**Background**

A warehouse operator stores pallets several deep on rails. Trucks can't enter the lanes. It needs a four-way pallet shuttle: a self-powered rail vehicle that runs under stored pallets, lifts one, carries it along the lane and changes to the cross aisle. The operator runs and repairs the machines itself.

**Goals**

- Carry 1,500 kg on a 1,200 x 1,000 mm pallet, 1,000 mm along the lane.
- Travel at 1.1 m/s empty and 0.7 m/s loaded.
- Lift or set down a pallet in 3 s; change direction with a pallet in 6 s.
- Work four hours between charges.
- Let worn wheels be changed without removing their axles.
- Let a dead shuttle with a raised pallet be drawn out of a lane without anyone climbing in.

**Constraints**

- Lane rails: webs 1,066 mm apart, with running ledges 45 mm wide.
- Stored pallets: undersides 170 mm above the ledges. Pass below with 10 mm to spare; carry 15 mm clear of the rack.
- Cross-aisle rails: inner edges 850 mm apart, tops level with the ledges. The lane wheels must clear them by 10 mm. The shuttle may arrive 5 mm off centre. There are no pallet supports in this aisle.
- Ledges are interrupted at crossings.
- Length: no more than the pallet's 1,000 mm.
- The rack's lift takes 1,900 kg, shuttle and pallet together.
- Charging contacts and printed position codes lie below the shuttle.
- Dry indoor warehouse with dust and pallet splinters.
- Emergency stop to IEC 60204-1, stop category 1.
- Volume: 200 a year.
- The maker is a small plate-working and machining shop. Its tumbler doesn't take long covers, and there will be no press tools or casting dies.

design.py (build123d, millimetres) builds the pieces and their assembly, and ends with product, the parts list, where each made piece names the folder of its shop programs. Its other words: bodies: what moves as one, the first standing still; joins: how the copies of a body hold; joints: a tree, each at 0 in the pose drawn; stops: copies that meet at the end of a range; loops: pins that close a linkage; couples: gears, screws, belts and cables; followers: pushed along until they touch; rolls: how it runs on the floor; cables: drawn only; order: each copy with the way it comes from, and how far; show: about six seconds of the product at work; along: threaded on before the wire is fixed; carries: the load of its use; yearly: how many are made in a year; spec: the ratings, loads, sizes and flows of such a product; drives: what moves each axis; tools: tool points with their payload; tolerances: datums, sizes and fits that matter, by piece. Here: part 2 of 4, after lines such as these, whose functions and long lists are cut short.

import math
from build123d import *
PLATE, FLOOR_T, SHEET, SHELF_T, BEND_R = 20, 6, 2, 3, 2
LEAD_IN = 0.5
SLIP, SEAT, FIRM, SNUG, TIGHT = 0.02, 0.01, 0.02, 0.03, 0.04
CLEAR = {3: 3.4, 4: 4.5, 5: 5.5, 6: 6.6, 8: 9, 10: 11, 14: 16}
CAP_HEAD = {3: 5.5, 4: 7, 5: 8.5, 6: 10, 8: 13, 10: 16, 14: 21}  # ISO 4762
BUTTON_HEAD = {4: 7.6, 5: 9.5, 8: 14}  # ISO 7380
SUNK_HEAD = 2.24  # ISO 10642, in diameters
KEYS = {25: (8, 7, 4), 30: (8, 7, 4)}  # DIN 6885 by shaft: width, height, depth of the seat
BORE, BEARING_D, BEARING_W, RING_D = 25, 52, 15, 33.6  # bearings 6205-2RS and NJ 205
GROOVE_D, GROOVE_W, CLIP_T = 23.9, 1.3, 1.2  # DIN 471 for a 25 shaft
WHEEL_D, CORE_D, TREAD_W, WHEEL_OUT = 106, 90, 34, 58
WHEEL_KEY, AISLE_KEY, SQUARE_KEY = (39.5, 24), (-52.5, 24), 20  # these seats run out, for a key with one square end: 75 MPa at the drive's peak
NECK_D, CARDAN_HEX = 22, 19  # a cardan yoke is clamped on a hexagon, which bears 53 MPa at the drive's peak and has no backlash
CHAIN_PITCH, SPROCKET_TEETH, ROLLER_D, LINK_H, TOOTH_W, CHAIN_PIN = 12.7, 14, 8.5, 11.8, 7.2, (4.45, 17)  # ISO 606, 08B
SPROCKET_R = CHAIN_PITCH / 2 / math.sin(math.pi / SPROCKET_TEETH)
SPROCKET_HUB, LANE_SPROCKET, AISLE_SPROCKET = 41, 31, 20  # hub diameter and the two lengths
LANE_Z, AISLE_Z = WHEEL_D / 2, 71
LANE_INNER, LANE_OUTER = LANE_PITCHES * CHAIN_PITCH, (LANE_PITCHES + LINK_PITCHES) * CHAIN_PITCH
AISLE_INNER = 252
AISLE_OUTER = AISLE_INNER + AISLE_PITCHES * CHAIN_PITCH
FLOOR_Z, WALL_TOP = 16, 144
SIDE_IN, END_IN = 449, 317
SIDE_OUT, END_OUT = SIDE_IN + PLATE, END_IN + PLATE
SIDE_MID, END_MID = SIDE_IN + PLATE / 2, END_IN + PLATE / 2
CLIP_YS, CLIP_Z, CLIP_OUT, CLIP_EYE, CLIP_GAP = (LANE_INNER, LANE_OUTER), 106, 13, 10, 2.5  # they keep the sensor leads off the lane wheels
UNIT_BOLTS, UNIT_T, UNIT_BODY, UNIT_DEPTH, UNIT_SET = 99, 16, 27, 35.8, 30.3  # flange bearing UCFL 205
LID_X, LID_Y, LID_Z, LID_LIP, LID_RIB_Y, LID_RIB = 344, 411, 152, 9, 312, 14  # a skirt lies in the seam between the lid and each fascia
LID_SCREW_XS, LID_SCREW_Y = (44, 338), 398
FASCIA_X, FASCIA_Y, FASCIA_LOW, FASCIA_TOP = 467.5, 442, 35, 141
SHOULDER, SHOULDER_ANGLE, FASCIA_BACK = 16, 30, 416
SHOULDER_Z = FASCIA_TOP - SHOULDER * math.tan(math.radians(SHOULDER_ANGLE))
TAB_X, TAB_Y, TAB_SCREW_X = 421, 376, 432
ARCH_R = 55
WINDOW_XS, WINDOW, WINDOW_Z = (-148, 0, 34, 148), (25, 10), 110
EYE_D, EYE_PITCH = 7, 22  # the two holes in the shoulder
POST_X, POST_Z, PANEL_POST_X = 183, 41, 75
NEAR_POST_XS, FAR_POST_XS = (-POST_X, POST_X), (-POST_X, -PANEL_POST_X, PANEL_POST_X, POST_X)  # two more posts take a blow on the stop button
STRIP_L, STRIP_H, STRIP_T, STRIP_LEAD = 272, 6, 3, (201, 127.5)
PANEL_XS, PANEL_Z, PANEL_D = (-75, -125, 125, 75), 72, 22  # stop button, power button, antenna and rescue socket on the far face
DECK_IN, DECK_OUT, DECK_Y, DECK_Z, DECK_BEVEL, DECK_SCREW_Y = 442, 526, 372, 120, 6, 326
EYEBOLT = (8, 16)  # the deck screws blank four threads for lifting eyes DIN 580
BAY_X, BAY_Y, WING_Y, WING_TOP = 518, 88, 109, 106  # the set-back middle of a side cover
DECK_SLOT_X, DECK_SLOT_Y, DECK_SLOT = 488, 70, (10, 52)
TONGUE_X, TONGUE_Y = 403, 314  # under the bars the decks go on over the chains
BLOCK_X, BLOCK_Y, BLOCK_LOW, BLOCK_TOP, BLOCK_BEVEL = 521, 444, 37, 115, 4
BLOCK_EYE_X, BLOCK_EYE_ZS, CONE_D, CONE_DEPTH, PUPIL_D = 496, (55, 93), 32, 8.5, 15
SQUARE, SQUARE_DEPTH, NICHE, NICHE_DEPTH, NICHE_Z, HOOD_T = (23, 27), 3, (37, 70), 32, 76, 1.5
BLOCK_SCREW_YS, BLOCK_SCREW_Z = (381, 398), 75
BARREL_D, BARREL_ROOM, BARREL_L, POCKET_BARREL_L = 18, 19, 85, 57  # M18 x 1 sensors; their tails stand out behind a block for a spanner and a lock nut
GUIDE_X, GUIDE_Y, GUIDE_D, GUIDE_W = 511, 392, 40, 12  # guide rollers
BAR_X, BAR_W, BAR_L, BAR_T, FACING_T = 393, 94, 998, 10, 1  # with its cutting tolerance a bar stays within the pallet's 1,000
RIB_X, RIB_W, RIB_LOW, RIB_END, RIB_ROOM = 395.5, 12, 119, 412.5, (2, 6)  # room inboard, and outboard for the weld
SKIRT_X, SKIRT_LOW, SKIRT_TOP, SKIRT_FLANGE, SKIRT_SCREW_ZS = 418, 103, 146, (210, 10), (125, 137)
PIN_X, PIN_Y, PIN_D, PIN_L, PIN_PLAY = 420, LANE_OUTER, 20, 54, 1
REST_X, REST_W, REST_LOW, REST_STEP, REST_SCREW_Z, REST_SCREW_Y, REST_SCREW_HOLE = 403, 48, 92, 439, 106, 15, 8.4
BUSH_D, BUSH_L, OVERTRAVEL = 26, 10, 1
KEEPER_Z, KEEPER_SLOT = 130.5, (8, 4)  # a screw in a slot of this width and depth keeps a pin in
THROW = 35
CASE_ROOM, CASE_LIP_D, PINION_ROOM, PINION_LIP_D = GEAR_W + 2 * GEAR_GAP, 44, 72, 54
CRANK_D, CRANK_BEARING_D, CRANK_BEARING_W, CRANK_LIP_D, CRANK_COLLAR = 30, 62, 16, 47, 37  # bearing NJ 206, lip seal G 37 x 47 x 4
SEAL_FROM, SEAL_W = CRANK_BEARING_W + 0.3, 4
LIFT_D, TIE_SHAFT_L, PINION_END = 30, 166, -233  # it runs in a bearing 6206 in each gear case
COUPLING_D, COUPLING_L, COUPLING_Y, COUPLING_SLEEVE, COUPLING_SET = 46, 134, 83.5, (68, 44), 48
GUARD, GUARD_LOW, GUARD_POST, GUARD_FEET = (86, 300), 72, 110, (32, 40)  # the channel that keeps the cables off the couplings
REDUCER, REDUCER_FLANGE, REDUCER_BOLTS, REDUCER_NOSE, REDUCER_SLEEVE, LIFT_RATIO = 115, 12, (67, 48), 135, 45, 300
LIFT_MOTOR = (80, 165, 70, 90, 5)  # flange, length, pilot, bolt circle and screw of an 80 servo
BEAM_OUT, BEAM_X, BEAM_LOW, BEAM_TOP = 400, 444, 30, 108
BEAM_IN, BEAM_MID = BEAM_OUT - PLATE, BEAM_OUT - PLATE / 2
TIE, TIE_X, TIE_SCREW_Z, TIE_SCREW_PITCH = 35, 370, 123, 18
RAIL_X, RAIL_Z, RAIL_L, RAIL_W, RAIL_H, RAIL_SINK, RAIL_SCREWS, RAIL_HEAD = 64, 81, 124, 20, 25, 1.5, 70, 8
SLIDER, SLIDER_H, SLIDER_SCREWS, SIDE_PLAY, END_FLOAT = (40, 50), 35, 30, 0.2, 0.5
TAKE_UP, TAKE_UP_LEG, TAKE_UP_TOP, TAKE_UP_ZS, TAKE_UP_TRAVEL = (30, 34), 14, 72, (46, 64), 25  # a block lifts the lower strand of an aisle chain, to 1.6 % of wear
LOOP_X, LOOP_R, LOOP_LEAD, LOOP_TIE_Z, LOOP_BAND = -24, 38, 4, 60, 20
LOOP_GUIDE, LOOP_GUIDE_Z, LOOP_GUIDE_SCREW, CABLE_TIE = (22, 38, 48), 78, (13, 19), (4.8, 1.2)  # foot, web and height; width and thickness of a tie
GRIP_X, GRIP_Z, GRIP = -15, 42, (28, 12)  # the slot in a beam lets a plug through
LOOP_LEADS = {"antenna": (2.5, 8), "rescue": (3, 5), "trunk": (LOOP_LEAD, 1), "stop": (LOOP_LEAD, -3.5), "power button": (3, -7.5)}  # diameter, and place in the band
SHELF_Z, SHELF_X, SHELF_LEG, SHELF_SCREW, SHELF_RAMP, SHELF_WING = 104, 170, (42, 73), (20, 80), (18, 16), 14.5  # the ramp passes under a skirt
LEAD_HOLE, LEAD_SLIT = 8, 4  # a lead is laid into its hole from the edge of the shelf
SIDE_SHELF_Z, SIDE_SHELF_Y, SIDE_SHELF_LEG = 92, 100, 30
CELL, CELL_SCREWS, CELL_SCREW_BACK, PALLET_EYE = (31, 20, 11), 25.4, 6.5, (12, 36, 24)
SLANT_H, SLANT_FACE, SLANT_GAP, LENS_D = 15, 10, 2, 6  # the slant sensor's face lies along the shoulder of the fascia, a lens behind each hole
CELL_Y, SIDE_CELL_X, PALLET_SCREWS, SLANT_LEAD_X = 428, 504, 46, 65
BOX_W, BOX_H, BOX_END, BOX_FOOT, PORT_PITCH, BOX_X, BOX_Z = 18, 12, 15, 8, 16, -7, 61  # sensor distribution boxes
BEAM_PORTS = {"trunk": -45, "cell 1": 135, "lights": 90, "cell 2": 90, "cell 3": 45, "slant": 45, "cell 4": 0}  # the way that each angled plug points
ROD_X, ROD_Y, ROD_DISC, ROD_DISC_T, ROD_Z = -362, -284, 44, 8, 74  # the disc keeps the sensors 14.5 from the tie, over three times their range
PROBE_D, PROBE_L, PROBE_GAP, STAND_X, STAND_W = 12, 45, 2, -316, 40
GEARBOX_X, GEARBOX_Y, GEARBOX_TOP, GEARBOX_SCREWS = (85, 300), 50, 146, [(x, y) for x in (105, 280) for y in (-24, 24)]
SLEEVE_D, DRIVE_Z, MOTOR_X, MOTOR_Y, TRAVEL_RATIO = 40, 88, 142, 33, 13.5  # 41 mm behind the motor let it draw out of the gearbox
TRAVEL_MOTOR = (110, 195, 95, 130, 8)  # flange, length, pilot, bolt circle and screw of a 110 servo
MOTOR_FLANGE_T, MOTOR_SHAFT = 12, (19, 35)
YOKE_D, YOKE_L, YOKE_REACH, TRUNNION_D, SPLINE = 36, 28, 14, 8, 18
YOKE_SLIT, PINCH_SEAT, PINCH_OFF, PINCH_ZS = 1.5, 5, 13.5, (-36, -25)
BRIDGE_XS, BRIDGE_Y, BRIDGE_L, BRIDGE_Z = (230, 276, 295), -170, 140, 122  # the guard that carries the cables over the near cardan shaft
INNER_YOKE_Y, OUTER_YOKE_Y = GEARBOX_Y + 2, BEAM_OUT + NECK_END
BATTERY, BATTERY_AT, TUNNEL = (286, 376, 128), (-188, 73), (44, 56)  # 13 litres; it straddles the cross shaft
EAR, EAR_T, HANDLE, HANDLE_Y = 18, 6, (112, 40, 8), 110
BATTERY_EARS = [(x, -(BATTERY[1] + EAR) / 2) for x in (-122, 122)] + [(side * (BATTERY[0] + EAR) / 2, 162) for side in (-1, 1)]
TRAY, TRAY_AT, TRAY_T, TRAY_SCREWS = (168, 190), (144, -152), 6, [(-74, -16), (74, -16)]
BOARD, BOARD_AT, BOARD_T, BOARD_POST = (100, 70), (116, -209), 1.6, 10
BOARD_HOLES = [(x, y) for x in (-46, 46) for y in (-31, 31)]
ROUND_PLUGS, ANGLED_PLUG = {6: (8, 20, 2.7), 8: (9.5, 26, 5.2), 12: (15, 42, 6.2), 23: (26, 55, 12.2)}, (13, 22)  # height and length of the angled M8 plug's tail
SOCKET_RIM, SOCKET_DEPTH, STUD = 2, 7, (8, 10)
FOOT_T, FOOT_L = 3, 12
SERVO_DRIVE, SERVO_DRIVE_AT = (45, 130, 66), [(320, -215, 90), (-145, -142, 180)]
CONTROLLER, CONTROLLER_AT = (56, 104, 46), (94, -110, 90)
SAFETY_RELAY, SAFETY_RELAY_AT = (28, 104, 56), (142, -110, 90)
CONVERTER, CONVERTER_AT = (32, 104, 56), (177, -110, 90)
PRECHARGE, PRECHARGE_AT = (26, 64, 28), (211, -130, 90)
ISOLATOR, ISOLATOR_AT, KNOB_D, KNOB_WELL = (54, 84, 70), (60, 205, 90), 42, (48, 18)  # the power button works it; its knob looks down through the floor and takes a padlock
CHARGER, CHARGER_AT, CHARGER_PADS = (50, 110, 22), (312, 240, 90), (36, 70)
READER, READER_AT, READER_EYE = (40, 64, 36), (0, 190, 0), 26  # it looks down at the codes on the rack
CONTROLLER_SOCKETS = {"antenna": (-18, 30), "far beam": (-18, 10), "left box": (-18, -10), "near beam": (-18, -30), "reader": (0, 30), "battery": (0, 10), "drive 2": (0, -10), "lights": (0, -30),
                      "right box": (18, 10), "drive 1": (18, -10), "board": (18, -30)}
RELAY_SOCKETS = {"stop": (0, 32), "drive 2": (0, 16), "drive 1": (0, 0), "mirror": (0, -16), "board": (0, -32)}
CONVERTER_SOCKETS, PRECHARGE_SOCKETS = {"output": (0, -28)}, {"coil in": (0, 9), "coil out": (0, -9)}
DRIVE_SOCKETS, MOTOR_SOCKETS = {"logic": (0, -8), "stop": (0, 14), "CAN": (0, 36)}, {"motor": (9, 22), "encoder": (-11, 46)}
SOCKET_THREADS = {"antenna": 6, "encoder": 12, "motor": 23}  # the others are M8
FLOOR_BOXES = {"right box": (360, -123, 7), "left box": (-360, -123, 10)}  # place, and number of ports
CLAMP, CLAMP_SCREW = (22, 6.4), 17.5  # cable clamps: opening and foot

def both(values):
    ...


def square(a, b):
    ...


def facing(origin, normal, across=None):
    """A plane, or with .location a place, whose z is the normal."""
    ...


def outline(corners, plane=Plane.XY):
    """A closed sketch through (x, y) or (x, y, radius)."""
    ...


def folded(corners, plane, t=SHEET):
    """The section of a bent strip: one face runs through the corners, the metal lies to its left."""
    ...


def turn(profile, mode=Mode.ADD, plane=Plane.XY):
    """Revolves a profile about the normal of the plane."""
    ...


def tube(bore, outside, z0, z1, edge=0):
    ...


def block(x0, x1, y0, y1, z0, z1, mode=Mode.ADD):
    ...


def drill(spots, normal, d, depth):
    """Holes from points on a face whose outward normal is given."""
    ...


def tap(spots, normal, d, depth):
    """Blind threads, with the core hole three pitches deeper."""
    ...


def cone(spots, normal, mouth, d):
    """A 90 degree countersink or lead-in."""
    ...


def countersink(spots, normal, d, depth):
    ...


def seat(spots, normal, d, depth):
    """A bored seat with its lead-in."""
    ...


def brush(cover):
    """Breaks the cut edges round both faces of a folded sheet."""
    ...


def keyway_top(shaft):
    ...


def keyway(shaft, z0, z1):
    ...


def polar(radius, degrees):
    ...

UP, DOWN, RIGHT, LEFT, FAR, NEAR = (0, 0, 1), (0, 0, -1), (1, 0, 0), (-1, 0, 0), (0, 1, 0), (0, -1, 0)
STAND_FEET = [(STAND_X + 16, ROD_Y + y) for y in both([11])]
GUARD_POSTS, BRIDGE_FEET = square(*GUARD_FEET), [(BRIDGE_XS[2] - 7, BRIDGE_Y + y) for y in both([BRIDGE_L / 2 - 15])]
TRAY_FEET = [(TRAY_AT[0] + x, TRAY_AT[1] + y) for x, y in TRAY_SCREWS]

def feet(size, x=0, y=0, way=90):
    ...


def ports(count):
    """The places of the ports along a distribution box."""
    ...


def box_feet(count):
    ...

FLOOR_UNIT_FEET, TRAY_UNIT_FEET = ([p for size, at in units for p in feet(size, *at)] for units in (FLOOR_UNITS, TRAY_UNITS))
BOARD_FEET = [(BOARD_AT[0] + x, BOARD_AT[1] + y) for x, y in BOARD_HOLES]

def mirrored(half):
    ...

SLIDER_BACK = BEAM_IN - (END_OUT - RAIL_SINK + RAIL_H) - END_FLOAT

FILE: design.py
def make_guide_bar():
    """Lies in the groove of an end wall."""
    with BuildPart() as bar:
        block(-RAIL_W / 2, RAIL_W / 2, -RAIL_L / 2, RAIL_L / 2, 0, RAIL_H)
        spots = [(0, y, RAIL_H) for y in both([RAIL_SCREWS / 2])]
        drill(spots, UP, CLEAR[6], RAIL_H)
        drill(spots, UP, CAP_HEAD[6] + 1, RAIL_HEAD)
    return bar.part


def make_guide_shoe():
    """Screwed to the inner face of a beam, it straddles the greased guide bar."""
    half = (RAIL_W + SIDE_PLAY) / 2
    with BuildPart() as shoe:
        extrude(outline(mirrored([(SLIDER[0] / 2, 0), (SLIDER[0] / 2, SLIDER_H), (half + 1, SLIDER_H), (half, SLIDER_H - 1), (half, SLIDER_BACK)]), Plane.XZ), SLIDER[1] / 2, both=True)
        drill([(0, y, 0) for y in both([SLIDER_SCREWS / 2])], DOWN, 6, SLIDER_BACK)
    return shoe.part


def make_chain_take_up():
    """Its leg slides on the inner face of a beam, and its crowned foot lies under the chain."""
    half, chain = TAKE_UP[0] / 2, AISLE_Z - SPROCKET_R - LINK_H / 2
    with BuildPart() as take_up:
        block(-half, half, BEAM_LOW, TAKE_UP_TOP, 0, TAKE_UP_LEG)
        extrude(outline(mirrored([(half, BEAM_LOW), (half, chain, 6)])), TAKE_UP[1], dir=UP)
        drill([(0, z, 0) for z in TAKE_UP_ZS], DOWN, 8, TAKE_UP_LEG)
    return take_up.part


ROD_L = WALL_TOP - TIE - ROD_Z + ROD_DISC_T / 2
ROD_PROFILE = [(0, -ROD_L), (ROD_DISC, -ROD_L, LEAD_IN), (ROD_DISC, ROD_DISC_T - ROD_L, LEAD_IN), (14, ROD_DISC_T - ROD_L), (14, 0), (6, 0), (6, 2.5), (8, 2.5), (8, 12, 1), (0, 12)]


def make_signal_rod():
    """Hangs under the left tie; the height sensors read the rim of its disc."""
    with BuildPart() as rod:
        turn(ROD_PROFILE)
    return rod.part


# ======== Bars
PIN_PROFILE = [(0, -PIN_L), (PIN_D - PIN_PLAY, -PIN_L, 1), (PIN_D - PIN_PLAY, 0, LEAD_IN), (0, 0)]
KEEPER_TOP, KEEPER_LOW = KEEPER_Z - WALL_TOP + 3, KEEPER_Z - WALL_TOP - THROW - OVERTRAVEL - 2  # the ends of the slot


def make_bar():
    with BuildPart() as bar:
        with BuildSketch():
            RectangleRounded(BAR_W, BAR_L, 1.5)
        extrude(amount=BAR_T)
        countersink([(PIN_X - BAR_X, y, BAR_T) for y in both([PIN_Y])], UP, 8, BAR_T)
    return bar.part


def make_bar_rib():
    """Welded under its bar along the middle, clear of the rest blocks."""
    with BuildPart() as rib:
        block(-RIB_W / 2, RIB_W / 2, -RIB_END, RIB_END, RIB_LOW - WALL_TOP, 0)
        for way in (NEAR, FAR):
            tap([(0, way[1] * RIB_END, z - WALL_TOP) for z in SKIRT_SCREW_ZS], way, 3, 8)
    return rib.part


SKIRT_SCREWS = [(x, -RIB_END - SHEET, z) for x in both([RIB_X]) for z in SKIRT_SCREW_ZS]


def make_skirt(brushed=True):
    """Drawn where it sits at the near end; a flange stiffens its middle."""
    (reach, flange), face, bend = SKIRT_FLANGE, -RIB_END - SHEET, SKIRT_LOW + BEND_R + SHEET + 2
    relief = [(reach, bend + 1), (reach, bend + 2), (reach + 3, bend + 2), (reach + 3, SKIRT_LOW)]
    with BuildPart() as skirt:
        extrude(outline(mirrored([*relief, (SKIRT_X, SKIRT_LOW, 2), (SKIRT_X, WALL_TOP - 1, 2), (LID_X, WALL_TOP - 1), (LID_X, SKIRT_TOP)]), Plane.XZ.offset(RIB_END)), SHEET, dir=NEAR)
        extrude(folded([(face, bend + 1), (face, SKIRT_LOW), (face + flange, SKIRT_LOW)], Plane.YZ), reach, both=True)
        if brushed:
            brush(skirt.part)
        countersink(SKIRT_SCREWS, NEAR, 3, SHEET)
    return skirt.part


def make_grip_facing():
    with BuildPart() as facing_sheet:
        with BuildSketch():
            RectangleRounded(BAR_W - 1, BAR_L - 2, 1.5)
        extrude(amount=FACING_T)
    return facing_sheet.part


def make_guide_pin():
    """A hook spanner in its slot holds it while it is screwed to its bar."""
    side = (PIN_D - PIN_PLAY) / 2
    with BuildPart() as pin:
        turn(PIN_PROFILE)
        tap([(0, 0, 0)], UP, 8, 12)
        with BuildSketch(facing((side, 0, (KEEPER_TOP + KEEPER_LOW) / 2), RIGHT)) as slot:
            SlotOverall(KEEPER_TOP - KEEPER_LOW, KEEPER_SLOT[0])
        extrude(slot.sketch, -KEEPER_SLOT[1], mode=Mode.SUBTRACT)
    return pin.part


def make_rest_block():
    """Carries a lowered bar; the outer two on each side also guide it."""
    with BuildPart() as rest:
        block(REST_X, REST_STEP, -REST_W / 2, REST_W / 2, REST_LOW, WALL_TOP)
        block(REST_STEP, SIDE_IN, -REST_W / 2, REST_W / 2, REST_LOW, DECK_Z - SHEET - 1)
        seat([(PIN_X, 0, WALL_TOP)], UP, BUSH_D, BUSH_L)
        drill([(PIN_X, 0, WALL_TOP)], UP, BUSH_D - 2, WALL_TOP - REST_LOW)
        drill([(REST_STEP, 0, KEEPER_Z)], RIGHT, 4, REST_STEP - PIN_X)
        tap([(SIDE_IN, y, REST_SCREW_Z) for y in both([REST_SCREW_Y])], RIGHT, 8, 17)
    return rest.part


# ======== Covers, drawn where they sit on the near or the right side
LID_SCREWS = [(x, y) for y in both([LID_SCREW_Y]) for x in both(LID_SCREW_XS)]
EYE = Plane((0, SHOULDER / 2 - FASCIA_Y, (FASCIA_TOP + SHOULDER_Z) / 2), x_dir=RIGHT, z_dir=(0, *polar(1, 90 + SHOULDER_ANGLE)))  # the middle of the shoulder


def make_lid(brushed=True):
    relief = LID_X - BEND_R - SHEET - 2
    with BuildPart() as lid:
        extrude(folded([(LID_Y, LID_Z - LID_LIP), (LID_Y, LID_Z), (-LID_Y, LID_Z), (-LID_Y, LID_Z - LID_LIP)], Plane.YZ), LID_X, both=True)
        for side in (-1, 1):
            block(side * relief, side * LID_X, -LID_RIB_Y - 3, LID_RIB_Y + 3, 0, LID_Z, Mode.SUBTRACT)
        # The ribs that stiffen the lid beside the bars
        extrude(folded([(LID_X, LID_Z - LID_RIB), (LID_X, LID_Z), (-LID_X, LID_Z), (-LID_X, LID_Z - LID_RIB)], Plane.XZ), LID_RIB_Y, both=True)
        if brushed:
            brush(lid.part)
        countersink([(x, y, LID_Z) for x, y in LID_SCREWS], UP, 3, SHEET)
    return lid.part


def fascia(brushed, post_xs, panel_xs=()):
    front = Plane.XZ.offset(FASCIA_Y)
    with BuildPart() as cover:
        extrude(folded([(-TAB_Y, FASCIA_TOP), (SHOULDER - FASCIA_Y, FASCIA_TOP), (-FASCIA_Y, SHOULDER_Z), (-FASCIA_Y, FASCIA_LOW)], Plane.YZ), FASCIA_X, both=True)
        block(-TAB_X, TAB_X, -FASCIA_BACK, 0, 0, LID_Z, Mode.SUBTRACT)
        for side in (-1, 1):
            x0, x1, top = side * (AISLE_INNER - ARCH_R), side * (AISLE_OUTER + ARCH_R), AISLE_Z + ARCH_R
            extrude(outline([(x0, 0), (x1, 0), (x1, top, ARCH_R), (x0, top, ARCH_R)], front), SHEET, both=True, mode=Mode.SUBTRACT)
        with BuildSketch(front):
            with Locations(*[(x, WINDOW_Z) for x in WINDOW_XS]):
                RectangleRounded(*WINDOW, 1.5)
        extrude(amount=-SHEET, mode=Mode.SUBTRACT)
        drill([EYE.origin + (WINDOW_XS[2] + u, 0, 0) for u in both([EYE_PITCH / 2])], tuple(EYE.z_dir), EYE_D, SHEET)
        if brushed:
            brush(cover.part)
        drill([(x, -FASCIA_Y, POST_Z) for x in post_xs], NEAR, CLEAR[4], SHEET)
        drill([(x, -BEAM_MID, FASCIA_TOP) for x in both([TAB_SCREW_X])], UP, CLEAR[5], SHEET)
        drill([(x, -FASCIA_Y, STRIP_LEAD[1]) for x in both(STRIP_LEAD[:1])], NEAR, 2.5, SHEET)
        if panel_xs:
            drill([(x, -FASCIA_Y, PANEL_Z) for x in panel_xs], NEAR, PANEL_D + 0.4, SHEET)
    return cover.part


def make_near_fascia(brushed=True):
    return fascia(brushed, NEAR_POST_XS)


def make_far_fascia(brushed=True):
    return fascia(brushed, FAR_POST_XS, PANEL_XS)


def make_side_cover(brushed=True):
    # Open reliefs lie between the skirts and the wings of the set-back middle
    edge = lambda x: [(x, FASCIA_LOW), (x, DECK_Z - DECK_BEVEL), (x - DECK_BEVEL, DECK_Z), (DECK_IN, DECK_Z)]
    bay, start, arch = BAY_Y - 4, WING_Y + 4, WHEEL_D / 2 + 2
    with BuildPart() as cover:
        extrude(folded(edge(DECK_OUT), Plane.XZ), DECK_Y, both=True)
        block(DECK_IN, DECK_OUT, -start, start, 0, DECK_Z, Mode.SUBTRACT)
        end, top = LANE_OUTER + arch, LANE_Z + arch
        extrude(outline([(-end, 0), (end, 0), (end, top, arch), (-end, top, arch)], Plane.YZ.offset(DECK_OUT)), SHEET, both=True, mode=Mode.SUBTRACT)
        ramp = [(DECK_IN, start), (DECK_OUT - DECK_BEVEL - 3, start), (BAY_X - DECK_BEVEL - 3, bay + 3), (BAY_X - DECK_BEVEL - 3, bay)]
        extrude(outline(ramp + [(x, -y) for x, y in ramp[::-1]], Plane.XY.offset(DECK_Z)), SHEET, dir=DOWN)
        extrude(folded(edge(BAY_X), Plane.XZ), bay, both=True)
        extrude(folded([(DECK_OUT - 1, -WING_Y), (BAY_X, -BAY_Y), (BAY_X, BAY_Y), (DECK_OUT - 1, WING_Y)], Plane.XY.offset(FASCIA_LOW)), WING_TOP - FASCIA_LOW, dir=UP)
        block(TONGUE_X, DECK_IN, -TONGUE_Y, TONGUE_Y, DECK_Z - SHEET, DECK_Z)
        with BuildSketch(Plane.XY.offset(DECK_Z)):
            with Locations(*[(TONGUE_X, y) for y in (-PIN_Y, 0, PIN_Y)]):
                RectangleRounded(2 * (DECK_IN - TONGUE_X), REST_W + 4, 2)
            with Locations(*[(DECK_SLOT_X, y) for y in both([DECK_SLOT_Y])]):
                RectangleRounded(*DECK_SLOT, 2)
        extrude(amount=-SHEET, mode=Mode.SUBTRACT)
        with BuildSketch(Plane.YZ.offset(BAY_X)):
            with Locations((0, SIDE_SHELF_Z + CELL[2] / 2)):
                RectangleRounded(*WINDOW, 1.5)
        extrude(amount=-SHEET, mode=Mode.SUBTRACT)
        if brushed:
            brush(cover.part)
        drill([(SIDE_MID, y, DECK_Z) for y in both([DECK_SCREW_Y])], UP, CLEAR[EYEBOLT[0]], SHEET)
    return cover.part


def corner_block(side):
    """What both corner blocks have: the body, two screws to the side wall and the thread of a guide roller."""
    x0, x1 = side * SIDE_OUT, side * BLOCK_X
    with BuildPart() as body:
        extrude(outline([(x0, BLOCK_LOW), (x1, BLOCK_LOW), (x1, BLOCK_TOP - BLOCK_BEVEL), (x1 - side * BLOCK_BEVEL, BLOCK_TOP), (x0, BLOCK_TOP)], Plane.XZ.offset(DECK_Y + 1)), BLOCK_Y - DECK_Y - 1, dir=NEAR)
        screws = [(x1, -y, BLOCK_SCREW_Z) for y in BLOCK_SCREW_YS]
        drill(screws, (side, 0, 0), CLEAR[6], BLOCK_X - SIDE_OUT)
        drill(screws, (side, 0, 0), CAP_HEAD[6] + 1, 7)
        tap([(side * GUIDE_X, -GUIDE_Y, BLOCK_LOW)], DOWN, 8, 14)
    return body.part


BARREL_YS = (BLOCK_Y, BLOCK_Y - CONE_DEPTH - 6, BLOCK_Y - NICHE_DEPTH)  # faces of the three sensors


def make_sensor_block():
    low, high = BLOCK_EYE_ZS
    with BuildPart() as corner:
        add(corner_block(1))
        with BuildSketch(Plane.XZ.offset(BLOCK_Y)):
            with Locations((BLOCK_EYE_X, low + 1)):
                RectangleRounded(*SQUARE, 2)
        extrude(amount=-SQUARE_DEPTH, mode=Mode.SUBTRACT)
        cone([(BLOCK_EYE_X, -BLOCK_Y, high)], NEAR, CONE_D, PUPIL_D)
        drill([(BLOCK_EYE_X, -BLOCK_Y, high)], NEAR, PUPIL_D, BLOCK_Y - DECK_Y)
        drill([(BLOCK_EYE_X, -BLOCK_Y, low)], NEAR, BARREL_D, BLOCK_Y - DECK_Y)
        tap([(BLOCK_EYE_X, -DECK_Y - 1, high)], FAR, BARREL_D, BARREL_YS[1] - DECK_Y - 1)
        drill([(BLOCK_EYE_X, -DECK_Y - 1, z) for z in BLOCK_EYE_ZS], FAR, BARREL_ROOM, 38)
    return corner.part


def make_reader_block():
    with BuildPart() as corner:
        add(corner_block(-1))
        with BuildSketch(Plane.XZ.offset(BLOCK_Y)):
            with Locations((-BLOCK_EYE_X, NICHE_Z)):
                RectangleRounded(*NICHE, 5.5)
        extrude(amount=-NICHE_DEPTH, mode=Mode.SUBTRACT)
        drill([(-BLOCK_EYE_X, -DECK_Y - 1, BLOCK_EYE_ZS[1])], FAR, BARREL_D, BLOCK_Y - DECK_Y)
        drill([(-BLOCK_EYE_X, -DECK_Y - 1, BLOCK_EYE_ZS[1])], FAR, BARREL_ROOM, 15)
    return corner.part


def make_reader_hood():
    """The light grey lining of the reader's pocket."""
    with BuildPart() as hood:
        with BuildSketch():
            RectangleRounded(NICHE[0] - 0.4, NICHE[1] - 0.4, 5.3)
        extrude(amount=NICHE_DEPTH - 0.5)
        offset(amount=-HOOD_T, openings=hood.faces().sort_by(Axis.Z)[-1])
        drill([(0, BLOCK_EYE_ZS[1] - NICHE_Z, 0)], DOWN, BARREL_D + 1, HOOD_T)
    return hood.part


def make_sensor_bezel():
    with BuildPart() as bezel:
        with BuildSketch():
            RectangleRounded(SQUARE[0] - 0.4, SQUARE[1] - 0.4, 2)
            with Locations((0, -1)):
                Circle(BARREL_D / 2 + 0.2, mode=Mode.SUBTRACT)
        extrude(amount=SHEET)
    return bezel.part


# ======== Brackets and electrics
CELL_HOLES = [(x + u, CELL_SCREW_BACK - CELL_Y) for x in WINDOW_XS for u in both([CELL_SCREWS / 2])]
SIDE_CELL_HOLES = [(SIDE_CELL_X - CELL_SCREW_BACK, u) for u in both([CELL_SCREWS / 2])] + [(DECK_SLOT_X, y + u) for y in both([DECK_SLOT_Y]) for u in both([PALLET_SCREWS / 2])]
PROBE_ZS = (ROD_Z - THROW, ROD_Z, ROD_Z + THROW)


def make_sensor_shelf():
    (half, low), (run, rise), edge = SHELF_LEG, SHELF_RAMP, -CELL_Y - 9
    foot, top = (-BEAM_OUT, SHELF_Z - rise), (-BEAM_OUT - run, SHELF_Z)
    with BuildPart() as shelf:
        extrude(folded([(-BEAM_OUT, low), foot, top, (edge, SHELF_Z)], Plane.YZ, SHELF_T), SHELF_X, both=True)
        with BuildSketch(facing((0, *top), (0, -run, rise), RIGHT).offset(-SHELF_WING)):
            with Locations(*[(x, 0) for x in both([(half + SHELF_X) / 2])]):
                Rectangle(SHELF_X - half, 2 * SHELF_Z)
        extrude(amount=-SHELF_Z, mode=Mode.SUBTRACT)
        drill([(x, -BEAM_OUT, SHELF_SCREW[1]) for x in both([SHELF_SCREW[0]])], FAR, CLEAR[5], SHELF_T)
        drill([(x, y, SHELF_Z) for x, y in CELL_HOLES], UP, 3, SHELF_T)
        for x in (*WINDOW_XS, SLANT_LEAD_X):
            drill([(x, -CELL_Y, SHELF_Z)], UP, LEAD_HOLE, SHELF_T)
            block(x - LEAD_SLIT / 2, x + LEAD_SLIT / 2, edge, -CELL_Y, SHELF_Z - SHELF_T, SHELF_Z, Mode.SUBTRACT)
    return shelf.part


def make_side_shelf():
    with BuildPart() as shelf:
        extrude(folded([(SIDE_OUT, DECK_Z - 4), (SIDE_OUT, SIDE_SHELF_Z - SHELF_T), (SIDE_CELL_X + 7, SIDE_SHELF_Z - SHELF_T)], Plane.XZ, SHELF_T), SIDE_SHELF_Y, both=True)
        for side in (-1, 1):
            block(0, SIDE_OUT + 12, side * SIDE_SHELF_LEG, side * SIDE_SHELF_Y, 0, DECK_Z, Mode.SUBTRACT)
        drill([(SIDE_OUT, y, REST_SCREW_Z) for y in both([REST_SCREW_Y])], LEFT, CLEAR[8], SHELF_T)
        drill([(x, y, SIDE_SHELF_Z) for x, y in SIDE_CELL_HOLES], UP, 3, SHELF_T)
    return shelf.part


def make_sensor_stand():
    with BuildPart() as stand:
        extrude(folded([(0, PROBE_ZS[2] + 14 - FLOOR_Z), (0, 0), (26, 0)], Plane.XZ), STAND_W / 2, both=True)
        drill([(0, 0, z - FLOOR_Z) for z in PROBE_ZS], LEFT, PROBE_D + 0.5, SHEET)
        drill([(x - STAND_X, y - ROD_Y, 0) for x, y in STAND_FEET], DOWN, CLEAR[5], SHEET)
    return stand.part


def make_shaft_guard():
    half, top = GUARD[0] / 2, FLOOR_Z + GUARD_POST + SHEET
    with BuildPart() as guard:
        extrude(folded([(half, GUARD_LOW), (half, top), (-half, top), (-half, GUARD_LOW)], Plane.XZ), GUARD[1] / 2, both=True)
        drill([(x, y, top) for x, y in GUARD_POSTS], UP, CLEAR[5], SHEET)
    return guard.part


def make_cardan_guard():
    free, web, toe = BRIDGE_XS
    with BuildPart() as guard:
        extrude(folded([(free, BRIDGE_Z), (web, BRIDGE_Z), (web, FLOOR_Z), (toe, FLOOR_Z)], Plane.XZ.offset(-BRIDGE_Y)), BRIDGE_L / 2, both=True)
        drill([(x, y, FLOOR_Z) for x, y in BRIDGE_FEET], DOWN, CLEAR[5], SHEET)
    return guard.part


BAND_MID = (BEAM_IN - END_OUT) / 2  # the band of leads runs midway between wall and beam


def make_loop_guide():
    """Its foot lies on z = 0, and the leads roll on its face x = 0; a tie through its two slots grips them."""
    foot, web, height = LOOP_GUIDE
    with BuildPart() as guide:
        extrude(folded([(-foot, 0), (0, 0), (0, web)], Plane.XZ), height / 2, both=True)
        drill([(-LOOP_GUIDE_SCREW[0], y, 0) for y in both(LOOP_GUIDE_SCREW[1:])], DOWN, CLEAR[4], SHEET)
        with BuildSketch(Plane.YZ):
            with Locations(*[(LOOP_TIE_Z - LOOP_GUIDE_Z, BAND_MID + v) for v in both([(LOOP_BAND + SHEET) / 2])]):
                Rectangle(CABLE_TIE[0] + 0.4, SHEET)
        extrude(amount=-SHEET, mode=Mode.SUBTRACT)
    return guide.part


def make_electrics_tray():
    on_tray = lambda spots: [(x - TRAY_AT[0], y - TRAY_AT[1], 0) for x, y in spots]
    with BuildPart() as tray:
        with BuildSketch():
            RectangleRounded(*TRAY, 4)
        extrude(amount=TRAY_T)
        drill(on_tray(TRAY_FEET), DOWN, CLEAR[5], TRAY_T)
        drill(on_tray(TRAY_UNIT_FEET), DOWN, 4, TRAY_T)
        drill(on_tray(BOARD_FEET), DOWN, 3, TRAY_T)
    return tray.part


def make_interface_board():
    with BuildPart() as board:
        with BuildSketch():
            Rectangle(*BOARD)
        extrude(amount=BOARD_T)
        drill([(x, y, 0) for x, y in BOARD_HOLES], DOWN, 3.2, BOARD_T)
    return board.part


# ======== Bought parts
def hexagon(across, z0, z1, mode=Mode.ADD):
    with BuildSketch(Plane.XY.offset(z0)) as section:
        RegularPolygon(across / 2, 6, major_radius=False)
    extrude(section.sketch, z1 - z0, mode=mode)


def make_turned(profile):
    """A bought ring, bush or pin."""
    with BuildPart() as part:
        turn(profile)
    return part.part

def make_screw(standard):
    kind, size = standard.split(" M")
    d, length = map(int, size.split("x"))
    with BuildPart() as screw:
        turn([(0, -length), (d, -length, 0.1 * d), (d, 0), (0, 0)])
        if kind == "ISO4762":
            turn([(0, 0), (CAP_HEAD[d], 0), (CAP_HEAD[d], d, 0.1 * d), (0, d)])
            hexagon(0.8 * d, 0.45 * d, d, Mode.SUBTRACT)
        elif kind == "ISO7380":
            turn([(0, 0), (BUTTON_HEAD[d], 0), (BUTTON_HEAD[d], 0.08 * d), (1.5 * d, 0.35 * d), (0.8 * d, 0.55 * d), (0, 0.55 * d)])
            hexagon(0.62 * d, 0.2 * d, d, Mode.SUBTRACT)
        elif kind == "ISO10642":
            turn([(0, 0), (0, -0.62 * d), (d, -0.62 * d), (SUNK_HEAD * d, 0)])
            hexagon(0.62 * d, -0.4 * d, 0, Mode.SUBTRACT)
        elif kind == "ISO4017":
            hexagon(1.6 * d, 0, 0.64 * d)
        else:
            hexagon(0.5 * d, -0.5 * d, 0, Mode.SUBTRACT)
    return screw.part


def make_key(shaft, length, square_end=False):
    width, height, _ = KEYS[shaft]
    with BuildPart() as key:
        with BuildSketch():
            SlotOverall(length, width)
            if square_end:
                Rectangle(length / 2, width, align=(Align.MIN, Align.CENTER))
        extrude(amount=height)
    return key.part


def make_circlip():
    with BuildPart() as clip:
        turn(tube(GROOVE_D, 30, 0, CLIP_T))
        block(0, 16, -1.5, 1.5, 0, CLIP_T, Mode.SUBTRACT)
    return clip.part


def make_shelf_grommet():
    """Its flange lies on z = 0, its barb behind the shelf; drawn without its slit"""
    with BuildPart() as grommet:
        turn([(LEAD_SLIT, -SHELF_T - 1.5), (LEAD_HOLE, -SHELF_T - 1.5), (LEAD_HOLE + 1.4, -SHELF_T), (LEAD_HOLE, -SHELF_T), (LEAD_HOLE, 0), (LEAD_HOLE + 3, 0), (LEAD_HOLE + 3, 1.5), (LEAD_SLIT, 1.5)])
    return grommet.part


def make_beam_grommet():
    """Flange, shank and barb; its two halves are drawn as one"""
    with BuildPart() as grommet:
        for grown, z, depth, taper in ((3, 0, 1.5, 0), (0, 0, -PLATE, 0), (1.4, -PLATE, -1.5, 25)):
            with BuildSketch(Plane.XY.offset(z)):
                SlotOverall(GRIP[0] + grown, GRIP[1] + grown)
            extrude(amount=depth, taper=taper)
        for d, x in LOOP_LEADS.values():
            drill([(x, 0, 1.5)], UP, d, PLATE + 3)
    return grommet.part


def make_cable_tie():
    """Drawn round a loop guide and a full band of leads, without its head"""
    (width, thickness), middle = CABLE_TIE, ((LOOP_LEAD - SHEET) / 2, BAND_MID)
    with BuildPart() as tie:
        with BuildSketch(Plane.XZ.offset(LOOP_GUIDE_Z - LOOP_TIE_Z)):
            with Locations(middle):
                RectangleRounded(LOOP_LEAD + SHEET + 2 * thickness, LOOP_BAND + 2 * thickness, thickness)
                Rectangle(LOOP_LEAD + SHEET, LOOP_BAND, mode=Mode.SUBTRACT)
        extrude(amount=width / 2, both=True)
    return tie.part


def make_lead_clip():
    """An open eye on a stud; the leads run along x, and snap in through its gap."""
    with BuildPart() as clip:
        turn([(0, -8), (4, -8, 0.4), (4, 0), (8, 0), (8, CLIP_OUT - CLIP_EYE / 2 - 0.5), (0, CLIP_OUT - CLIP_EYE / 2 - 0.5)])
        turn(tube(CLIP_EYE, CLIP_EYE + 4, -5, 5), plane=facing((0, 0, CLIP_OUT), RIGHT))
        block(-5, 5, -CLIP_GAP / 2, CLIP_GAP / 2, CLIP_OUT, CLIP_OUT + CLIP_EYE, Mode.SUBTRACT)
    return clip.part


def make_cable_clamp():
    """The cables run along y; the foot points to +x."""
    half, high = CLAMP[0] / 2, CLAMP[1]
    with BuildPart() as clamp:
        block(-half - 2, half + 2, -6, 6, 0, high + 2)
        block(-half, half, -6, 6, 0, high, Mode.SUBTRACT)
        block(half, CLAMP_SCREW + 4.5, -6, 6, 0, FOOT_T)
        drill([(CLAMP_SCREW, 0, 0)], DOWN, CLEAR[4], FOOT_T)
    return clamp.part


def make_crank_seal():
    with BuildPart() as seal:
        turn([(CRANK_COLLAR + 4, 0), (CRANK_LIP_D + 0.25, 0), (CRANK_LIP_D + 0.25, SEAL_W), (CRANK_COLLAR + 1, SEAL_W), (CRANK_COLLAR + 1, 2.5), (CRANK_COLLAR - 0.6, 1), (CRANK_COLLAR + 1, 0.5), (CRANK_COLLAR + 4, 2.5)])
    return seal.part


def make_nut(d, across, height):
    with BuildPart() as nut:
        hexagon(across, 0, height)
        drill([(0, 0, 0)], DOWN, d, height)
    return nut.part


def make_spacer(d, across, length, stud):
    with BuildPart() as spacer:
        hexagon(across, 0, length)
        turn(tube(0, d, -stud, 0))
        drill([(0, 0, length)], UP, d, 2 * d + 1)
    return spacer.part


def keyed_bore(shaft, z0, z1, outside=0, set_screws=()):
    """The finished bore of a bought hub, with set screws over its keyway."""
    drill([(0, 0, z1)], UP, shaft + SLIP, z1 - z0)
    keyway(shaft, z0, z1)
    if set_screws:
        drill([(outside / 2, 0, z) for z in set_screws], RIGHT, 6, outside / 2)


def make_sprocket(length, rows, set_screw):
    """rows: where each row of teeth begins along the hub. A roller seat lies on +x."""
    with BuildPart() as sprocket:
        turn(tube(0, SPROCKET_HUB, 0, length))
        for z in rows:
            with BuildSketch(Plane.XY.offset(z)):
                Circle(SPROCKET_R + 2.4)
                with PolarLocations(SPROCKET_R, SPROCKET_TEETH, angular_range=360):
                    Circle(ROLLER_D / 2 + 0.02, mode=Mode.SUBTRACT)
                    Polygon((-2.5, 3.4), (-2.5, -3.4), (3, -6.2), (3, 6.2), align=None, mode=Mode.SUBTRACT)
            extrude(amount=TOOTH_W)
        keyed_bore(BORE, 0, length, SPROCKET_HUB, [set_screw])
    return sprocket.part


def make_chain(pitches):
    """A closed roller chain round sprockets at y = 0 and y = pitches x pitch."""
    span, half = pitches * CHAIN_PITCH, SPROCKET_TEETH // 2
    pins = [(SPROCKET_R, k * CHAIN_PITCH) for k in range(pitches)] + [(x, y + span) for x, y in (polar(SPROCKET_R, 180 * k / half) for k in range(half))]
    pins += [(-x, span - y) for x, y in pins]
    inside, plate = TOOTH_W / 2 + 0.3, 1.6
    with BuildPart() as chain:
        for layer in (0, 1):
            with BuildSketch(*[Plane.XY.offset(z) for z in (inside + layer * plate, -inside - (layer + 1) * plate)]):
                for a, b in list(zip(pins, pins[1:] + pins[:1]))[layer::2]:
                    SlotCenterPoint(((a[0] + b[0]) / 2, (a[1] + b[1]) / 2), b, LINK_H)
            extrude(amount=plate)
        with Locations(*pins):
            Cylinder(ROLLER_D / 2, 2 * inside)
            Cylinder(CHAIN_PIN[0] / 2, CHAIN_PIN[1])
    return chain.part


def make_flange_bearing():
    with BuildPart() as unit:
        extrude(outline([(0, -88, 14), (38, 0, 34), (0, 88, 14), (-38, 0, 34)]), UNIT_T, dir=UP)
        turn(tube(0, 62, UNIT_T, UNIT_BODY))
        drill([(0, 0, 0)], DOWN, RING_D + 0.1, UNIT_DEPTH)
        turn(tube(0, RING_D + 6.1, UNIT_T - 4.05, UNIT_T + 4.05), Mode.SUBTRACT)
        drill([(0, y, 0) for y in both([UNIT_BOLTS / 2])], DOWN, CLEAR[14], UNIT_DEPTH)
    return unit.part


def make_flange_bearing_ring():
    with BuildPart() as ring:
        turn(tube(BORE + SLIP, RING_D, 2, UNIT_DEPTH))
        turn(tube(RING_D, RING_D + 6, UNIT_T - 4, UNIT_T + 4))
        drill([(RING_D / 2, 0, UNIT_SET)], RIGHT, 6, RING_D / 2)
    return ring.part


def make_pinion_bearing_ring(seat_d, play):
    """A ring of the 6206; the row of balls is drawn as a rib on the inner one."""
    shoulder, balls, z0, z1 = 40 + 2 * play, 55 + 2 * play, 3.5 - play, CRANK_BEARING_W - 3.5 + play
    with BuildPart() as ring:
        turn([(seat_d, 0, 0.3), (shoulder, 0), (shoulder, z0), (balls, z0), (balls, z1), (shoulder, z1), (shoulder, CRANK_BEARING_W), (seat_d, CRANK_BEARING_W, 0.3)])
    return ring.part


def make_coupling():
    """One hub is fast in the sleeve, the other rocks in it on crowned teeth; drawn as one"""
    with BuildPart() as coupling:
        turn(tube(0, COUPLING_D, -COUPLING_L / 2, COUPLING_L / 2, 1))
        turn(tube(0, COUPLING_SLEEVE[0], *both([COUPLING_SLEEVE[1] / 2]), 2))
        keyed_bore(LIFT_D, -COUPLING_L / 2, COUPLING_L / 2, COUPLING_D, both([COUPLING_SET]))
    return coupling.part


def fork(along):
    """The two ears of a cardan yoke, round a pivot at the origin; its body lies toward -z."""
    with BuildPart() as ears:
        turn(tube(0, YOKE_D, -YOKE_REACH - 4, 7))
        block(-11, 11, -YOKE_D, YOKE_D, -YOKE_REACH, 7, Mode.SUBTRACT)
        for side in (-1, 1):
            block(-YOKE_D, YOKE_D, side * 7, side * YOKE_D, -YOKE_REACH, 7, Mode.SUBTRACT)
        chamfer(ears.edges().filter_by(Axis.X).group_by(Axis.Z)[-1], 3)
        drill([(YOKE_D / 2, 0, 0)], RIGHT, TRUNNION_D + 0.05, YOKE_D)
    add(ears.part.rotate(Axis.Z, 0 if along == "x" else 90))


PINCH_SCREWS = [(PINCH_SEAT, PINCH_OFF, z) for z in PINCH_ZS]


def make_cardan_yoke():
    """Its hub is slit, and half cut from the fork, so that two screws draw it on to the hexagon."""
    end, relief = -YOKE_REACH - YOKE_L, -YOKE_REACH - 4
    with BuildPart() as yoke:
        fork("x")
        turn(tube(0, YOKE_D, end, -YOKE_REACH))
        hexagon(CARDAN_HEX, end, -YOKE_REACH, Mode.SUBTRACT)
        block(-YOKE_SLIT / 2, YOKE_SLIT / 2, 0, YOKE_D, end, relief, Mode.SUBTRACT)
        block(-YOKE_D, YOKE_D, 0, YOKE_D, relief - YOKE_SLIT, relief, Mode.SUBTRACT)
        drill(PINCH_SCREWS, LEFT, CAP_HEAD[4] + 0.5, YOKE_D)
        drill(PINCH_SCREWS, RIGHT, CLEAR[4], PINCH_SEAT)
        drill(PINCH_SCREWS, RIGHT, 4, YOKE_D)
    return yoke.part


def make_cardan_cross():
    with BuildPart() as cross:
        Sphere(8)
        for way in (RIGHT, FAR):
            turn([(0, -17), (TRUNNION_D, -17), (TRUNNION_D, -10.95), (10, -10.95), (10, 10.95), (TRUNNION_D, 10.95), (TRUNNION_D, 17), (0, 17)], plane=facing((0, 0, 0), way))
    return cross.part


def make_cardan_tube():
    with BuildPart() as part:
        fork("y")
        turn(tube(0, 32, -125, -YOKE_REACH - 4))
        hexagon(SPLINE + 0.1, -125, -30, Mode.SUBTRACT)
    return part.part


def make_cardan_slip_shaft():
    with BuildPart() as part:
        fork("y")
        hexagon(SPLINE, -135, -YOKE_REACH - 4)
    return part.part


def rotor_profile(size, play=0):
    core, end = 0.5 * size[0] + play, size[1] - 25
    return [(0, -MOTOR_SHAFT[1]), (MOTOR_SHAFT[0] + play, -MOTOR_SHAFT[1]), (MOTOR_SHAFT[0] + play, 25 - play), (core, 25 - play), (core, end - 45 + play), (15 + play, end - 45 + play), (15 + play, end + play), (0, end + play)]


def motor_holes(size):
    return [polar(size[3] / 2, a) for a in (45, 135, 225, 315)]


def make_motor(size):
    """Flange, stator, brake, encoder cover and the box that its flying leads come out of, which faces +x."""
    flange, length, pilot, _, screw = size
    body = flange - 2
    with BuildPart() as motor:
        with BuildSketch():
            RectangleRounded(flange, flange, 6)
        extrude(amount=MOTOR_FLANGE_T)
        turn([(0, -3), (pilot, -3), (pilot, 0), (body, 0), (body, length - 62), (body - 4, length - 62), (body - 4, length - 30), (body - 12, length - 30), (body - 12, length, 3), (0, length)])
        block(0, body / 2 + 22, -14, 14, length - 75, length - 35)
        turn(rotor_profile(size, 0.1), Mode.SUBTRACT)
        drill([(x, y, 0) for x, y in motor_holes(size)], DOWN, CLEAR[screw], MOTOR_FLANGE_T)
    return motor.part


def make_rotor(size):
    """With the key that its shaft is sold with."""
    with BuildPart() as rotor:
        turn(rotor_profile(size))
        block(0, 12, -3, 3, 3 - MOTOR_SHAFT[1], -8)
    return rotor.part


def collared(d, z0, z1, at, play=0):
    """A shaft or sleeve inside a bought gearbox, held along its axis by a collar."""
    return [(0, z0 - play), (d + play, z0 - play), (d + play, at - 3 - play), (d + 8 + play, at - 3 - play), (d + 8 + play, at + 3 + play), (d + play, at + 3 + play), (d + play, z1 + play), (0, z1 + play)]


TRAVEL_INPUT, TRAVEL_SLEEVE = (28, -60, -5, -14), (SLEEVE_D, GEARBOX_X[0] - 2, GEARBOX_X[1] + 2, 215)
AISLE_OUTPUT = (28, -INNER_YOKE_Y, INNER_YOKE_Y, 36)
LIFT_INPUT, LIFT_SLEEVE = (28, REDUCER_SLEEVE / 2 + 1 - REDUCER_NOSE, -5, -14), (REDUCER_SLEEVE, 0, REDUCER, 20)
TRAVEL_MOUNT, LIFT_MOUNT = facing((MOTOR_X, MOTOR_Y, DRIVE_Z), FAR, RIGHT), facing((-REDUCER_NOSE, REDUCER / 2, 0), LEFT, FAR)


def motor_mount(plane, size, shaft):
    turn(collared(*shaft, 0.1), Mode.SUBTRACT, plane)
    turn(tube(0, size[2] + 0.05, -5, 0), Mode.SUBTRACT, plane)
    drill([plane.from_local_coords(p) for p in motor_holes(size)], tuple(plane.z_dir), size[4], 16)


def make_travel_gearbox():
    with BuildPart() as case:
        extrude(outline([(GEARBOX_X[0], FLOOR_Z), (GEARBOX_X[1], FLOOR_Z), (GEARBOX_X[1], GEARBOX_TOP - 16, 20), (GEARBOX_X[0] + 130, GEARBOX_TOP - 16), (GEARBOX_X[0] + 114, GEARBOX_TOP), (GEARBOX_X[0], GEARBOX_TOP, 6)], Plane.XZ), GEARBOX_Y, both=True)
        block(GEARBOX_X[0], MOTOR_X + TRAVEL_MOTOR[0] / 2 + 3, MOTOR_Y, GEARBOX_Y, FLOOR_Z, GEARBOX_TOP, Mode.SUBTRACT)
        turn(collared(*TRAVEL_SLEEVE, 0.1), Mode.SUBTRACT, facing((0, 0, LANE_Z), RIGHT))
        turn(collared(*AISLE_OUTPUT, 0.1), Mode.SUBTRACT, facing((AISLE_INNER, 0, DRIVE_Z), FAR))
        motor_mount(TRAVEL_MOUNT, TRAVEL_MOTOR, TRAVEL_INPUT)
        drill([(x, y, FLOOR_Z) for x, y in GEARBOX_SCREWS], DOWN, 6, 16)
    return case.part


def make_lift_reducer():
    half = REDUCER / 2
    with BuildPart() as case:
        extrude(outline([(x, z, 10) for x, z in ((-half, -half), (half, -half), (half, half), (-half, half))], Plane.XZ), REDUCER, dir=FAR)
        block(-REDUCER_BOLTS[0] - 10, REDUCER_BOLTS[0] + 10, 0, REDUCER_FLANGE, -half, half)
        turn(tube(0, PINION_LIP_D - 0.05, -2.5, 0), plane=facing((0, 0, 0), FAR))
        turn(tube(0, 76, half - REDUCER_NOSE, 0), plane=LIFT_MOUNT)
        block(-REDUCER_NOSE, 18 - REDUCER_NOSE, half - 40, half + 40, -40, 40)
        turn(collared(*LIFT_SLEEVE, 0.1), Mode.SUBTRACT, facing((0, 0, 0), FAR))
        drill([(0, -3, 0)], NEAR, REDUCER_SLEEVE - 2, 3)
        motor_mount(LIFT_MOUNT, LIFT_MOTOR, LIFT_INPUT)
        drill([(x, 0, z) for x, z in square(*REDUCER_BOLTS)], NEAR, CLEAR[10], REDUCER_FLANGE)
    return case.part


def make_gearbox_input(size):
    with BuildPart() as shaft:
        turn(collared(*size))
        drill([(0, 0, 0)], UP, MOTOR_SHAFT[0] + SLIP, MOTOR_SHAFT[1] + 1)
        block(0, 12.3, -3, 3, -MOTOR_SHAFT[1], 0, Mode.SUBTRACT)
    return shaft.part


def make_gearbox_sleeve(size, shaft):
    with BuildPart() as sleeve:
        turn(collared(*size))
        keyed_bore(shaft, size[1], size[2])
    return sleeve.part


def make_aisle_output():
    with BuildPart() as shaft:
        turn(collared(*AISLE_OUTPUT))
        hexagon(CARDAN_HEX - SLIP, -INNER_YOKE_Y - YOKE_L, INNER_YOKE_Y + YOKE_L)
    return shaft.part


def make_roller_stud(thread, length, width, race, lift):
    """The stud of a track roller: it screws in to z = 0, and its two collars hold the ring."""
    with BuildPart() as stud:
        turn([(0, -length), (thread, -length, 0.8), (thread, 0), (race + 5, 0), (race + 5, lift - 0.05), (race, lift - 0.05), (race, lift + width + 0.05), (race + 5, lift + width + 0.05), (race + 5, lift + width + 1), (0, lift + width + 1)])
        hexagon(thread / 2, lift + width - 4, lift + width + 1, Mode.SUBTRACT)
    return stud.part


def make_photocell():
    """Lies on a shelf and looks toward -y."""
    width, depth, height = CELL
    with BuildPart() as cell:
        block(-width / 2, width / 2, -depth / 2, depth / 2, 0, height)
        block(-11, 11, -depth / 2 - 1, 0, 1.5, height - 1.5)
        drill([(x, CELL_SCREW_BACK, 0) for x in both([CELL_SCREWS / 2])], DOWN, CLEAR[3], height)
    return cell.part


def make_slant_sensor():
    """Stands on a photocell and shares its screws."""
    width, depth, height = CELL
    face = Plane(EYE.offset(-SHEET - SLANT_GAP).origin + (0, CELL_Y, -SHELF_Z - height), x_dir=RIGHT, z_dir=EYE.z_dir)
    low, high = (face.from_local_coords((0, v)) for v in both([SLANT_FACE / 2]))
    step = CELL_SCREW_BACK - 3.5
    with BuildPart() as sensor:
        extrude(outline([(depth / 2, 0), (depth / 2, SLANT_H), (step, SLANT_H), (step, high.Z), (high.Y, high.Z), (low.Y, low.Z), (low.Y, 0)], Plane.YZ), width / 2, both=True)
        with BuildSketch(face):
            with Locations(*[(x, 0) for x in both([EYE_PITCH / 2])]):
                Circle(LENS_D / 2)
        extrude(amount=0.8)
        drill([(x, CELL_SCREW_BACK, 0) for x in both([CELL_SCREWS / 2])], DOWN, CLEAR[3], SLANT_H)
    return sensor.part


def make_barrel_sensor(length):
    """Its face is z = 0; its tail has flats for a spanner."""
    with BuildPart() as sensor:
        turn([(0, -length), (BARREL_D, -length, 1), (BARREL_D, 0, 0.5), (12, 0), (12, -1), (0, -1)])
        for side in (-1, 1):
            block(side * 8, side * BARREL_D, -BARREL_D, BARREL_D, -length, 8 - length, Mode.SUBTRACT)
    return sensor.part


def make_pallet_sensor():
    width, length, height = PALLET_EYE
    with BuildPart() as sensor:
        block(-width / 2, width / 2, -length / 2, length / 2, 0, height)
        block(-width / 2, width / 2, -PALLET_SCREWS / 2 - 4, PALLET_SCREWS / 2 + 4, 0, CELL[2])
        drill([(0, y, 0) for y in both([PALLET_SCREWS / 2])], DOWN, CLEAR[3], height)
    return sensor.part


def unit_sockets(size, on_top, on_end=None):
    """The mouths of a unit's sockets, by name."""
    mouths = {name: facing((x, y, size[2] + SOCKET_RIM), UP) for name, (x, y) in on_top.items()}
    return mouths | {name: facing((x, size[1] / 2 - FOOT_L + SOCKET_RIM, z), FAR) for name, (x, z) in (on_end or {}).items()}


def box_sockets(count):
    return {k: facing((x, 0, BOX_H + SOCKET_RIM), UP) for k, x in enumerate(ports(count))}


def thread_of(socket):
    return SOCKET_THREADS.get(socket, 8)


UNIT_SOCKETS = {"Controller": unit_sockets(CONTROLLER, CONTROLLER_SOCKETS), "Safety relay": unit_sockets(SAFETY_RELAY, RELAY_SOCKETS), "Converter": unit_sockets(CONVERTER, CONVERTER_SOCKETS),
                "Precharge unit": unit_sockets(PRECHARGE, PRECHARGE_SOCKETS), "Servo drive": unit_sockets(SERVO_DRIVE, DRIVE_SOCKETS, MOTOR_SOCKETS),
                "Distribution box": box_sockets(len(BEAM_PORTS)), "Long distribution box": box_sockets(FLOOR_BOXES["left box"][2])}


def sockets(unit):
    """Rim and threaded mouth of each; contacts and keys are left out"""
    for name, mouth in UNIT_SOCKETS.get(unit, {}).items():
        turn(tube(0, thread_of(name) + 3, -SOCKET_RIM, 0), plane=mouth)
        turn(tube(0, thread_of(name), -SOCKET_DEPTH, 0), Mode.SUBTRACT, mouth)


def make_plug(thread):
    """Thread, coupling nut and moulded cable grip; its shoulder is z = 0."""
    (d, length, bore), tip = ROUND_PLUGS[thread], 1 - SOCKET_DEPTH
    with BuildPart() as plug:
        turn([(bore, tip), (thread, tip, 0.4), (thread, 0), (d, 0), (d, 0.6 * length), (bore + 2, length), (bore, length)])
    return plug.part


def make_angled_plug():
    """Its tail points to +x."""
    (height, tail), d, tip = ANGLED_PLUG, ROUND_PLUGS[8][0], 1 - SOCKET_DEPTH
    with BuildPart() as plug:
        turn([(0, tip), (8, tip, 0.4), (8, 0), (d, 0), (d, height + d / 2, 1), (0, height + d / 2)])
        turn([(0, 0), (d - 2, 0), (d - 2, tail / 2), (d - 4, tail), (0, tail)], plane=facing((0, 0, height), RIGHT))
    return plug.part


def make_distribution_box(name):
    count = len(UNIT_SOCKETS[name])
    half = ports(count)[-1] + BOX_END
    with BuildPart() as box:
        block(-half, half, -BOX_W / 2, BOX_W / 2, 0, FOOT_T)
        block(BOX_FOOT - half, half - BOX_FOOT, -BOX_W / 2, BOX_W / 2, 0, BOX_H)
        sockets(name)
        drill([(x, 0, 0) for x in box_feet(count)], DOWN, CLEAR[4], FOOT_T)
    return box.part


def make_unit(size, kind="", name="", studs=()):
    """A cased electrical unit on two feet, with its sockets and the studs for its lugs."""
    width, length, height = size
    body = length / 2 - FOOT_L
    with BuildPart() as unit:
        block(-width / 2, width / 2, -body, body, 0, height)
        fillet(unit.edges().filter_by(Axis.Z), 2)
        block(-width / 2 + 3, width / 2 - 3, -length / 2, length / 2, 0, FOOT_T)
        drill([(x, y, 0) for x, y in feet(size)], DOWN, CLEAR[4], FOOT_T)
        sockets(name)
        for x, y in studs:
            turn(tube(0, STUD[0], 0, STUD[1]), plane=facing((x, y, height), UP))
        if kind == "finned":
            with Locations(*[(x, y, height / 2) for x in both([width / 2]) for y in range(16 - int(body), int(body) - 12, 8)]):
                Box(6, 4, height, mode=Mode.SUBTRACT)
        if kind == "knob":
            well, depth = KNOB_WELL
            drill([(0, 0, 0)], DOWN, well, depth)
            turn(tube(0, KNOB_D, depth - 5, depth))
            block(-4, 4, 2 - KNOB_D / 2, KNOB_D / 2 - 2, 1 - FLOOR_T, depth)
            drill([(4, 10, 1)], RIGHT, 7, 8)
        if kind == "lens":
            turn(tube(0, READER_EYE, 1 - FLOOR_T, 0))
        if kind == "pads":
            for side in (-1, 1):
                block(-CHARGER_PADS[0] / 2 + 1, CHARGER_PADS[0] / 2 - 1, side * 6, side * (CHARGER_PADS[1] / 2 - 1), -FLOOR_T, 0)
    return unit.part


def make_battery():
    """Four ears bolt it to the floor; two folding handles lie in its top."""
    width, length, height = BATTERY
    with BuildPart() as pack:
        with BuildSketch():
            RectangleRounded(width, length, 4)
        extrude(amount=height)
        tunnel = mirrored([(TUNNEL[0] / 2, 0), (TUNNEL[0] / 2, TUNNEL[1], 10)])
        extrude(outline([(y - BATTERY_AT[1], *rest) for y, *rest in tunnel], Plane.YZ), width, both=True, mode=Mode.SUBTRACT)
        with Locations(*[(x, y, EAR_T / 2) for x, y in BATTERY_EARS]):
            Box(EAR, EAR, EAR_T)
        drill([(x, y, 0) for x, y in BATTERY_EARS], DOWN, CLEAR[6], EAR_T)
        handles, (reach, depth, bar) = [(0, y) for y in both([HANDLE_Y])], HANDLE
        with BuildSketch(Plane.XY.offset(height)):
            with Locations(*handles):
                RectangleRounded(reach + 12, depth + 20, 8)
        extrude(amount=-bar - 2, mode=Mode.SUBTRACT)
        with BuildSketch(Plane.XY.offset(height - bar - 2)):
            with Locations(*handles):
                RectangleRounded(reach, depth, 12)
                RectangleRounded(reach - 2 * bar, depth - 2 * bar, 4, mode=Mode.SUBTRACT)
        extrude(amount=bar)
        block(0, width / 2 + 10, -125, 15, height - 13, height)  # the sockets of the load and the CAN lead
        block(0, width / 2 + 6, 175, 186, 4, 18)  # the charge port
    return pack.part


def make_panel_part(head_d, head_h):
    """A button, antenna or capped socket for a 22 panel hole; the panel's face is z = 0."""
    with BuildPart() as part:
        neck = [(PANEL_D + 6, 0), (PANEL_D + 6, 6), (PANEL_D - 4, 6), (PANEL_D - 4, head_h - 10), (head_d, head_h - 10)] if head_h > 20 else [(head_d, 0)]
        turn([(0, -22), (PANEL_D - 3, -22), (PANEL_D - 3, -14), (PANEL_D, -14), (PANEL_D, 0), *neck, (head_d, head_h, 2), (0, head_h)])
    return part.part


def make_light_strip():
    with BuildPart() as strip:
        Box(STRIP_L, STRIP_T, STRIP_H, align=(Align.CENTER, Align.MAX, Align.MIN))
        fillet(strip.edges().filter_by(Axis.X).group_by(Axis.Y)[0], 1.5)
    return strip.part


# ======== Places
def at(origin, normal=UP, across=None):
    return facing(origin, normal, across).location


def each(frames, places):
    return [frame * place for frame in frames for place in places]


def shifted(frames, z):
    return each(frames, [Pos(0, 0, z)])


def keys_on(frames, shaft, *keys):
    return each(frames, [at((shaft / 2 - KEYS[shaft][2], 0, middle), RIGHT) for middle, _ in keys])


def square_keys_on(frames, seat, way):
    """Keys whose round end lies in the closed end of the seat; way: where it runs out."""
    return each(frames, [at((BORE / 2 - KEYS[BORE][2], 0, seat[0] - way * (seat[1] - SQUARE_KEY) / 2), RIGHT, (0, 0, way))])


def set_screws_on(frames, shaft, *zs):
    """Set screws, 6 long, whose tips bear on a key."""
    return each(frames, [at((keyway_top(shaft) - 0.3 + 6, 0, z), RIGHT) for z in zs])


def pick(places, numbers):
    return [places[n - 1] for n in numbers]


HALVES = [Location(), Rot(0, 0, 180)]  # near then far, or right then left
SIDES = each(HALVES, [at((SIDE_IN, 0, 0), RIGHT, FAR)])
ENDS = each(HALVES, [at((0, -END_IN, 0), NEAR, RIGHT)])
BEAMS = each(HALVES, [at((0, -BEAM_IN, 0), NEAR, RIGHT)])
